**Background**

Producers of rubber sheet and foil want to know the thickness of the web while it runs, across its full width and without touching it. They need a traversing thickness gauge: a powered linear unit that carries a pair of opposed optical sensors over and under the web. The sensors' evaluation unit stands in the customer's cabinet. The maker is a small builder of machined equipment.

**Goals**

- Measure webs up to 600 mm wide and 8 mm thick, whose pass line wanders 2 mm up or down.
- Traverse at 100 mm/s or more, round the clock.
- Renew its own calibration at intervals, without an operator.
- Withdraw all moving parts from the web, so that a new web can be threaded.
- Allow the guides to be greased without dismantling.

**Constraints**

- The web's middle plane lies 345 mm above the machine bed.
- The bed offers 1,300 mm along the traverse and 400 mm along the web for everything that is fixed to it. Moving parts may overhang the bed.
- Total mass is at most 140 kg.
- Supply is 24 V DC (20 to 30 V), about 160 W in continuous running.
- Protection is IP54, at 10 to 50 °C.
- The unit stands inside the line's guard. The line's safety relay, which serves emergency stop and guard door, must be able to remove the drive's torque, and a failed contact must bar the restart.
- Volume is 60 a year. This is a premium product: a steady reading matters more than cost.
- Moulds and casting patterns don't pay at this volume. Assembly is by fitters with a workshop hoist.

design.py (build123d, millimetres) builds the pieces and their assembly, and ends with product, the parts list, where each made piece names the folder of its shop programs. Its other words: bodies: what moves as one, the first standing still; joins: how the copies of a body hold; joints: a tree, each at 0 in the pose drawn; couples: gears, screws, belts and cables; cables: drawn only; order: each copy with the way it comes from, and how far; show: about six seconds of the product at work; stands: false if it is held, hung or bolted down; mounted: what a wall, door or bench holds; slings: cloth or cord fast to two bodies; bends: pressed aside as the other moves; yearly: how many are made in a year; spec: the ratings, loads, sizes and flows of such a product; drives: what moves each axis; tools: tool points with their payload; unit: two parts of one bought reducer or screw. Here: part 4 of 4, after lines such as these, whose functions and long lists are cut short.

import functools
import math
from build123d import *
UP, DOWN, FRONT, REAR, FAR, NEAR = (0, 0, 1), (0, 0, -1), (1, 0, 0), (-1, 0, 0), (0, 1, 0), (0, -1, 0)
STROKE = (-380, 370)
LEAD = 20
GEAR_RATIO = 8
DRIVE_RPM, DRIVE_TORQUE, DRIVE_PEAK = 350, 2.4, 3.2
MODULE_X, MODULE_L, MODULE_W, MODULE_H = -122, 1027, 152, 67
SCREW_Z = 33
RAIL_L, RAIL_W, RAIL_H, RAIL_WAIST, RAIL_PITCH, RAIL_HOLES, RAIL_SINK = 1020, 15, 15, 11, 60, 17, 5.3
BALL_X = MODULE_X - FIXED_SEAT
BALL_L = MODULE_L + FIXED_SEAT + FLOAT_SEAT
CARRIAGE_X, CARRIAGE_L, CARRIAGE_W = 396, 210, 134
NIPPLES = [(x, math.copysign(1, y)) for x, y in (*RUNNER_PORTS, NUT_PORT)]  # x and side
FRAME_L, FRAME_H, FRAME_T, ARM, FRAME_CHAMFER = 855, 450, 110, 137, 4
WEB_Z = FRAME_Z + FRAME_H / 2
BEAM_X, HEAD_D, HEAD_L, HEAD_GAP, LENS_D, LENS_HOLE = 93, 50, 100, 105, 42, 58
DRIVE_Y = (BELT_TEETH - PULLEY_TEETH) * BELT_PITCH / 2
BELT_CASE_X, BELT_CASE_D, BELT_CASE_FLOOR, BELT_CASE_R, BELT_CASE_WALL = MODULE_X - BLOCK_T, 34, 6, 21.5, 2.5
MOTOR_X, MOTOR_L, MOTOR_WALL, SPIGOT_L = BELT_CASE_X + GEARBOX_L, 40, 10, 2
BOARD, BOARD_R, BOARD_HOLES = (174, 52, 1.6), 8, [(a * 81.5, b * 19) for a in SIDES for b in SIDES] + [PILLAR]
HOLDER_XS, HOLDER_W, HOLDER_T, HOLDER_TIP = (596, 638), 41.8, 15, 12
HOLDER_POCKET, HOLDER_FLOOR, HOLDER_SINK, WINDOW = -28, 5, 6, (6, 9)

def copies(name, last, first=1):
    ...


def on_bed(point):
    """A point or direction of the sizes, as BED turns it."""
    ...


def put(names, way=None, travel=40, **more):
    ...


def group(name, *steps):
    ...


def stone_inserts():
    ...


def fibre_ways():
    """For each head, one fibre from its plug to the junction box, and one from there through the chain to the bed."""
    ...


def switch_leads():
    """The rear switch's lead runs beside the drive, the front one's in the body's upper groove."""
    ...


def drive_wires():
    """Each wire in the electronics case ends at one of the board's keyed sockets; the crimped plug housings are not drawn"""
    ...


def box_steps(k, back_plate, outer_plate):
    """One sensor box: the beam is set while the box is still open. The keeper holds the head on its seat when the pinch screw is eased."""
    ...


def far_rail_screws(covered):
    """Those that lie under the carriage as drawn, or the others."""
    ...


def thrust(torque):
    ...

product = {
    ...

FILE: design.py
    "joins": [
        *[[copy, "C-frame-1", "glue"] for copy in stone_inserts()],  # as the stone is delivered
        *[[copy, "Table-1", "press"] for copy in copies("Table dowel", 2)],
        *[[copy, "Adapter-1", "press"] for copy in copies("Frame dowel", 2)],
        *[[copy, f"Head bracket-{k}", "press"] for k in (1, 2) for copy in copies("Bracket dowel", 4 * k, 4 * k - 3)],
        *[[copy, "Pedestal-1", "press"] for copy in copies("Gusset dowel", 2)],
        *[[copy, "Shelf-1", "press"] for copy in copies("Shelf dowel", 2)],
        ["Light pipe-1", "Case lid-1", "glue"], ["Case gasket-1", "Electronics case-1", "glue"],
        *[[copy, "Chain trough-1", "press"] for copy in copies("Chain stud", 2)],  # their heads clinch into the sheet
        ["Motor stator-1", "Motor housing-1", "glue"], ["Motor rotor-1", "Rotor shaft-1", "glue"], ["Encoder magnet-1", "Rotor shaft-1", "glue"], ["Gearbox sun-1", "Rotor shaft-1", "press"],
        *[[copy, "Rotor shaft-1", "press"] for copy in copies("Motor bearing inner ring", 2)],
        *[[f"Confocal head-{k}", f"Head clamp-{k}", "clamp"] for k in (1, 2)],
        *[[f"Head lens-{k}", f"Confocal head-{k}", "glue"] for k in (1, 2)],  # as the head is sold
        *[[f"Lens gasket-{k}", f"Lens plate-{k}", "glue"] for k in (1, 2)],
        ["Fibre bung-1", "Lower back plate-1", "press"], ["Fibre bung-2", "Roof plate-1", "press"],
        *[[f"{duct} duct lid-1", f"{duct} duct tray-1", "snap"] for duct in ("Top", "Spine", "Arm")],
    ],
    "joints": [
        {"name": "traverse", "type": "slide", "on": "base", "moves": "frame", "at": on_bed((CARRIAGE_X, 0, SCREW_Z)), "axis": on_bed(FRONT), "range": list(STROKE)},
        {"name": "ball screw", "type": "hinge", "on": "base", "moves": "ball screw", "at": on_bed((BALL_X, 0, SCREW_Z)), "axis": on_bed(FRONT)},
        {"name": "drive output", "type": "hinge", "on": "base", "moves": "drive output", "at": on_bed((BELT_CASE_X, DRIVE_Y, SCREW_Z)), "axis": on_bed(FRONT)},
        {"name": "rotor", "type": "hinge", "on": "base", "moves": "rotor", "at": on_bed((MOTOR_X, DRIVE_Y, SCREW_Z)), "axis": on_bed(FRONT)},
    ],
    "couples": [
        {"follows": "ball screw", "drive": "traverse", "ratio": -360 / LEAD, "between": ["Ball screw-1", "Ball nut-1"], "unit": True},
        {"follows": "drive output", "drive": "ball screw", "between": ["Drive pulley-1", "Screw pulley-1"], "belt": "Belt-1"},
        {"follows": "rotor", "drive": "drive output", "ratio": GEAR_RATIO, "between": ["Gearbox sun-1", "Gearbox output-1"], "unit": True},
    ],
    "drives": [{"joint": "traverse", "by": ["Motor stator-1", "Motor rotor-1"], "rated": thrust(DRIVE_TORQUE), "peak": thrust(DRIVE_PEAK), "speed": round(DRIVE_RPM * LEAD / 60), "brake": False}],
    "tools": [{"on": "Confocal head-1", "at": on_bed((FRAME_L + BEAM_X, 0, WEB_Z)), "payload_kg": 0}],
    "bends": [[lip, "Carriage-1"] for lip in copies("Sealing lip", 4)],
    "slings": [["Energy chain-1", "base", "frame"]],  # its bow rolls along at half the frame's speed and is never taut
    # Supply rails:
    #   24 V (20 to 30), 6.6 A rated and 8.8 A peak (on 20 V 7.9 and 10.6 A), from the cabinet through the M12 plug and a 12.5 A fuse: the three-phase bridge, the brake chopper, and through a 0.2 A fuse the limit switches
    #   12 V, 0.1 A, from the board's first regulator, through 22 ohm and both stop relays: the bridge's gate drivers
    #   5 V, 0.3 A, from the second: Hall sensors, encoder and the chopper's driver; 3.3 V, 0.2 A, from the third: controller, current amplifiers and bus
    # Motor: three phase wires from the bridge, two of them through a shunt that reads 16 A either way; the shunt in the bridge's return is the overcurrent trip.
    # The Hall lead goes to the controller's timer inputs, the encoder's to the SSI port. There is no holding brake and no fan.
    # Braking returns 90 W at most, and 1.6 J a stop. From 32 V, over the highest supply and under the surge diode, the chopper puts 6.8 ohm across the supply, which takes 150 W.
    # Limit switches: one lead each to an M8 socket and an optocoupler.
    # Stop socket: the line's safety relay serves emergency stop and guard door. It first drops the halt input, on which the drive brakes, and 0.2 s later its two 24 V channels,
    # each of which holds one force-guided relay in the gate drivers' supply. Their break contacts, in series, are its reset loop: a welded contact bars the restart.
    # The travelling frame passes the pedestal within 15 and has no guard of its own: it stands inside the line's guard, whose door is in the stop loop.
    # Heads: passive; one fibre way each, through the ducts, the junction box and the chain to the couplers, from which the cabinet's spectrometer is fed.
    "cables": [*fibre_ways(), *switch_leads(), *drive_wires()],
    "order": [
        put("Module body-1"), put(copies("Rail", 2), UP, 60), put(copies("Rail screw", RAIL_HOLES) + far_rail_screws(covered=True), UP, 60), put("Grease plug-1", NEAR, 10), put("Grease plug-2", FAR, 10),
        group("carriage", put("Carriage-1"), put(copies("Grease seal", 4), DOWN, 10), put(copies("Runner block", 4), DOWN), put(copies("Runner screw", 16), UP, 20),
              *[put(f"Grease nipple-{k}", (0, side, 0), 10) for k, (_, side) in enumerate(NIPPLES, 1)], put("Grease way screw-1", UP, 10), put("Grease seal-5", REAR, 10),
              put(copies("Cover glide", 2), UP, 10), put(copies("Glide screw", 4), UP, 12),
              group("screw set", put(["Ball screw-1", "Ball nut-1"])), put("@screw set", REAR, BALL_L), put(copies("Nut screw", 4), REAR, 25)),
        # The far rail's first three screws are still slack. The carriage lines that rail up, and each of its screws is tightened beside the carriage as this is pushed along.
        put("@carriage", REAR, BALL_L + 40), put(far_rail_screws(covered=False), UP, 60),
        put(copies("Sealing lip", 2), FRONT, MODULE_L + 10),
        group("cover", put("Module cover-1"), put(copies("Sealing lip", 4, 3), FRONT, MODULE_L + 10)), put("@cover", FRONT, MODULE_L + 10),
        group("rear block", put("Rear end block-1"), put(copies("Buffer", 4, 3), FRONT, 15)), put("@rear block", REAR, 90),
        put(copies("End block screw", 8, 5), REAR, 60), put(copies("Module cover screw", 4, 3), REAR, 60),
        group("front block", put("Front end block-1"), put(copies("Buffer", 2), REAR, 15)), put("@front block", FRONT, 60),
        put(copies("End block screw", 4), FRONT, 60), put(copies("Module cover screw", 2), FRONT, 65),
        *[put([f"Fixed bearing inner ring-{k}", f"Fixed bearing outer ring-{k}"], REAR, 80) for k in (1, 2)],
        put("Lock nut-1", REAR, 60), put("Bearing retainer-1", REAR, 60), put(copies("Retainer screw", 4), REAR, 20),
        put(["Floating bearing inner ring-1", "Floating bearing outer ring-1"], FRONT, 30), put("Circlip-1", FRONT, 20), put("Bearing cap-1", FRONT, 15), put(copies("Cap screw", 4), FRONT, 20),
        # The carriage is run up to each end block in turn, and only then are that block's screws drawn tight.
        put(copies("Limit switch", 2), FAR, 15), put(copies("Switch screw", 4), FAR, 20),
        group("table", put("Table-1"), put(copies("Table dowel", 2), UP), put("Switch lug-1", FAR, 15), put(copies("Lug screw", 2), FAR, 15)),
        put("@table", UP), put(copies("Table screw", 8), UP),

        group("drive",
              put("Motor housing-1"), put(["Motor stator-1", "Motor windings-1", "Motor Hall board-1"], FRONT),
              group("rotor", put("Rotor shaft-1"), put("Motor rotor-1", FRONT), put(["Motor bearing inner ring-1", "Motor bearing outer ring-1"], REAR, 30),
                    put(["Motor bearing inner ring-2", "Motor bearing outer ring-2"], FRONT, 25), put("Gearbox sun-1", REAR, 15)),  # the gearbox's loose pinion is pressed on here, with no load on a bearing
              put("@rotor", FRONT, 85), put("Wave washer-1", FRONT, 20), put("Motor shield-1", FRONT, 25), put("Encoder magnet-1", FRONT, 10), put("Encoder-1", FRONT, 15), put(copies("Encoder screw", 2), FRONT, 15),
              group("gearbox", put(["Gearbox case-1", "Gearbox output-1"])), put("@gearbox", REAR, 35), put("Electronics case-1", FRONT, 25), put(copies("Tie screw", 4), REAR, 70),
              put("Drive board-1", UP, 60), put(copies("Board screw", len(BOARD_HOLES)), UP, 60), put(["Power connector-1", "Bus socket-1", "Stop socket-1"], FAR, 20), put(copies("Limit socket", 2), FRONT, 20),
              put("Case gasket-1", UP, 10), put("Case lid-1", UP, 10), put("Light pipe-1", UP, 55), put(copies("Case lid screw", 4), UP, 12), put("Drive key-1", UP, 10)),
        put("Belt housing-1", REAR), put(copies("Belt housing screw", 3), REAR), put("@drive", FRONT, 35), put(copies("Gearbox screw", 4), REAR),
        put("Screw key-1", path=[[0, 0, 4], on_bed((-30, 0, 0))]),
        group("belt set", put(["Screw pulley-1", "Drive pulley-1"]), put("Belt-1", in_place="wound")),  # the flanged pulleys are laid into the endless belt, and go on with it
        put("@belt set", REAR, 30), put(copies("Pulley washer", 2), REAR, 10), put(["Spindle end screw-1", "Drive end screw-1"], REAR, 20),
        put("Belt cover-1", REAR, 10), put(copies("Belt cover screw", 2), REAR, 15), put(copies("Limit plug", 2), FRONT, 15),

        group("frame",
              put(["C-frame-1", *stone_inserts()]),
              group("adapter", put("Adapter-1"), put(copies("Frame dowel", 2), UP, 20)), put("@adapter", DOWN, 20), put(copies("Frame screw", 6), DOWN, 50)),
        put("@frame", UP), put(copies("Adapter screw", 8), UP),
        group("roof", put("Roof plate-1"), put("Cable hood-1", UP, 10), put(copies("Hood screw", 2), DOWN, 25)),
        *box_steps(1, "Lower back plate-1", "Floor plate-1"), *box_steps(2, "Upper back plate-1", "@roof"),
        group("junction box", put("Junction box-1"), put(copies("Fibre coupler", 2), FRONT, 15), put("Chain carrier-1", FRONT, 10), put(copies("Carrier screw", 2), FRONT, 20)),
        put("@junction box", REAR, 80), put(copies("Junction box screw", 4), REAR, 60), put(copies("Fibre plug", 4, 3), REAR, 10), put("Grommet-1", UP, 8), put("Grommet-2", REAR, 10),
        put("Top duct tray-1", UP, 10), put(copies("Tray screw", 4), UP, 15), put("Spine duct tray-1", REAR, 10), put(copies("Tray screw", 6, 5), REAR, 15),
        put("Arm duct tray-1", FAR, 10), put(copies("Tray screw", 9, 7), FAR, 15),
        put("Top duct lid-1", UP, 25), put("Spine duct lid-1", REAR, 25), put("Arm duct lid-1", FAR, 12),
        put("Junction lid-1", REAR, 10), put(copies("Junction lid screw", 4), REAR, 12),
        group("trough", put("Chain trough-1"), put(copies("Chain stud", 2), DOWN, 12), put(copies("Fibre coupler", 4, 3), FRONT, 15), put(copies("Coupler nut", 2), REAR, 12)),
        put("@trough", UP, 30), put("Energy chain-1", in_place="threaded"),  # it is laid into the trough and folded back on to the carrier
        put(copies("Chain nut", 2), UP, 25), put(copies("Chain screw", 2), UP, 25), put(copies("Fibre plug", 8, 5), FRONT, 8),

        group("pedestal",
              put("Pedestal-1"), put(copies("Gusset dowel", 2), REAR, 35), put("Gusset-1", FRONT, 20), put(copies("Gusset screw", 2), REAR),
              group("shelf", put("Shelf-1"), put(copies("Shelf dowel", 2), DOWN, 15)), put("@shelf", UP, 15), put(copies("Shelf screw", 2), UP, 25),
              put(copies("Post", 8), UP, 10), put("Reference holder-1", UP, 10), put("Reference holder-2", UP, 10), put(copies("Holder screw", 8), UP, 50),
              put(["Stepped standard-1", "Thickness standard-1"], UP, 15),
              *[step for k in (1, 2) for step in (group(f"toe clamp {k}", put(f"Toe clamp-{k}"), put(f"Heel screw-{k}", UP, 15)), put(f"@toe clamp {k}", UP, 15))], put(copies("Toe clamp screw", 2), UP, 20)),
        put("@pedestal", NEAR, 120),
    ],
    "show": [
        {"move": {"traverse": HOLDER_XS[0] + WINDOW[0] - FRAME_L - BEAM_X}, "seconds": 1.8}, {"move": {"traverse": HOLDER_XS[1] + WINDOW[0] - FRAME_L - BEAM_X}, "seconds": 0.8},
        {"move": {"traverse": STROKE[1] - 10}, "seconds": 3, "steady": True}, {"move": {"traverse": 0}, "seconds": 1.6},
    ],
    "stands": False,
    "mounted": ["Module body-1", "Pedestal-1", "Chain trough-1"],
    # IP54 holds for the drive and the bought heads and switches; boxes and belt housing go together with sealant and are to be tested; module and ducts are not sealed
    "spec": {"grams": 120000, "volts": 24, "watts": 160, "ip": 54},
}
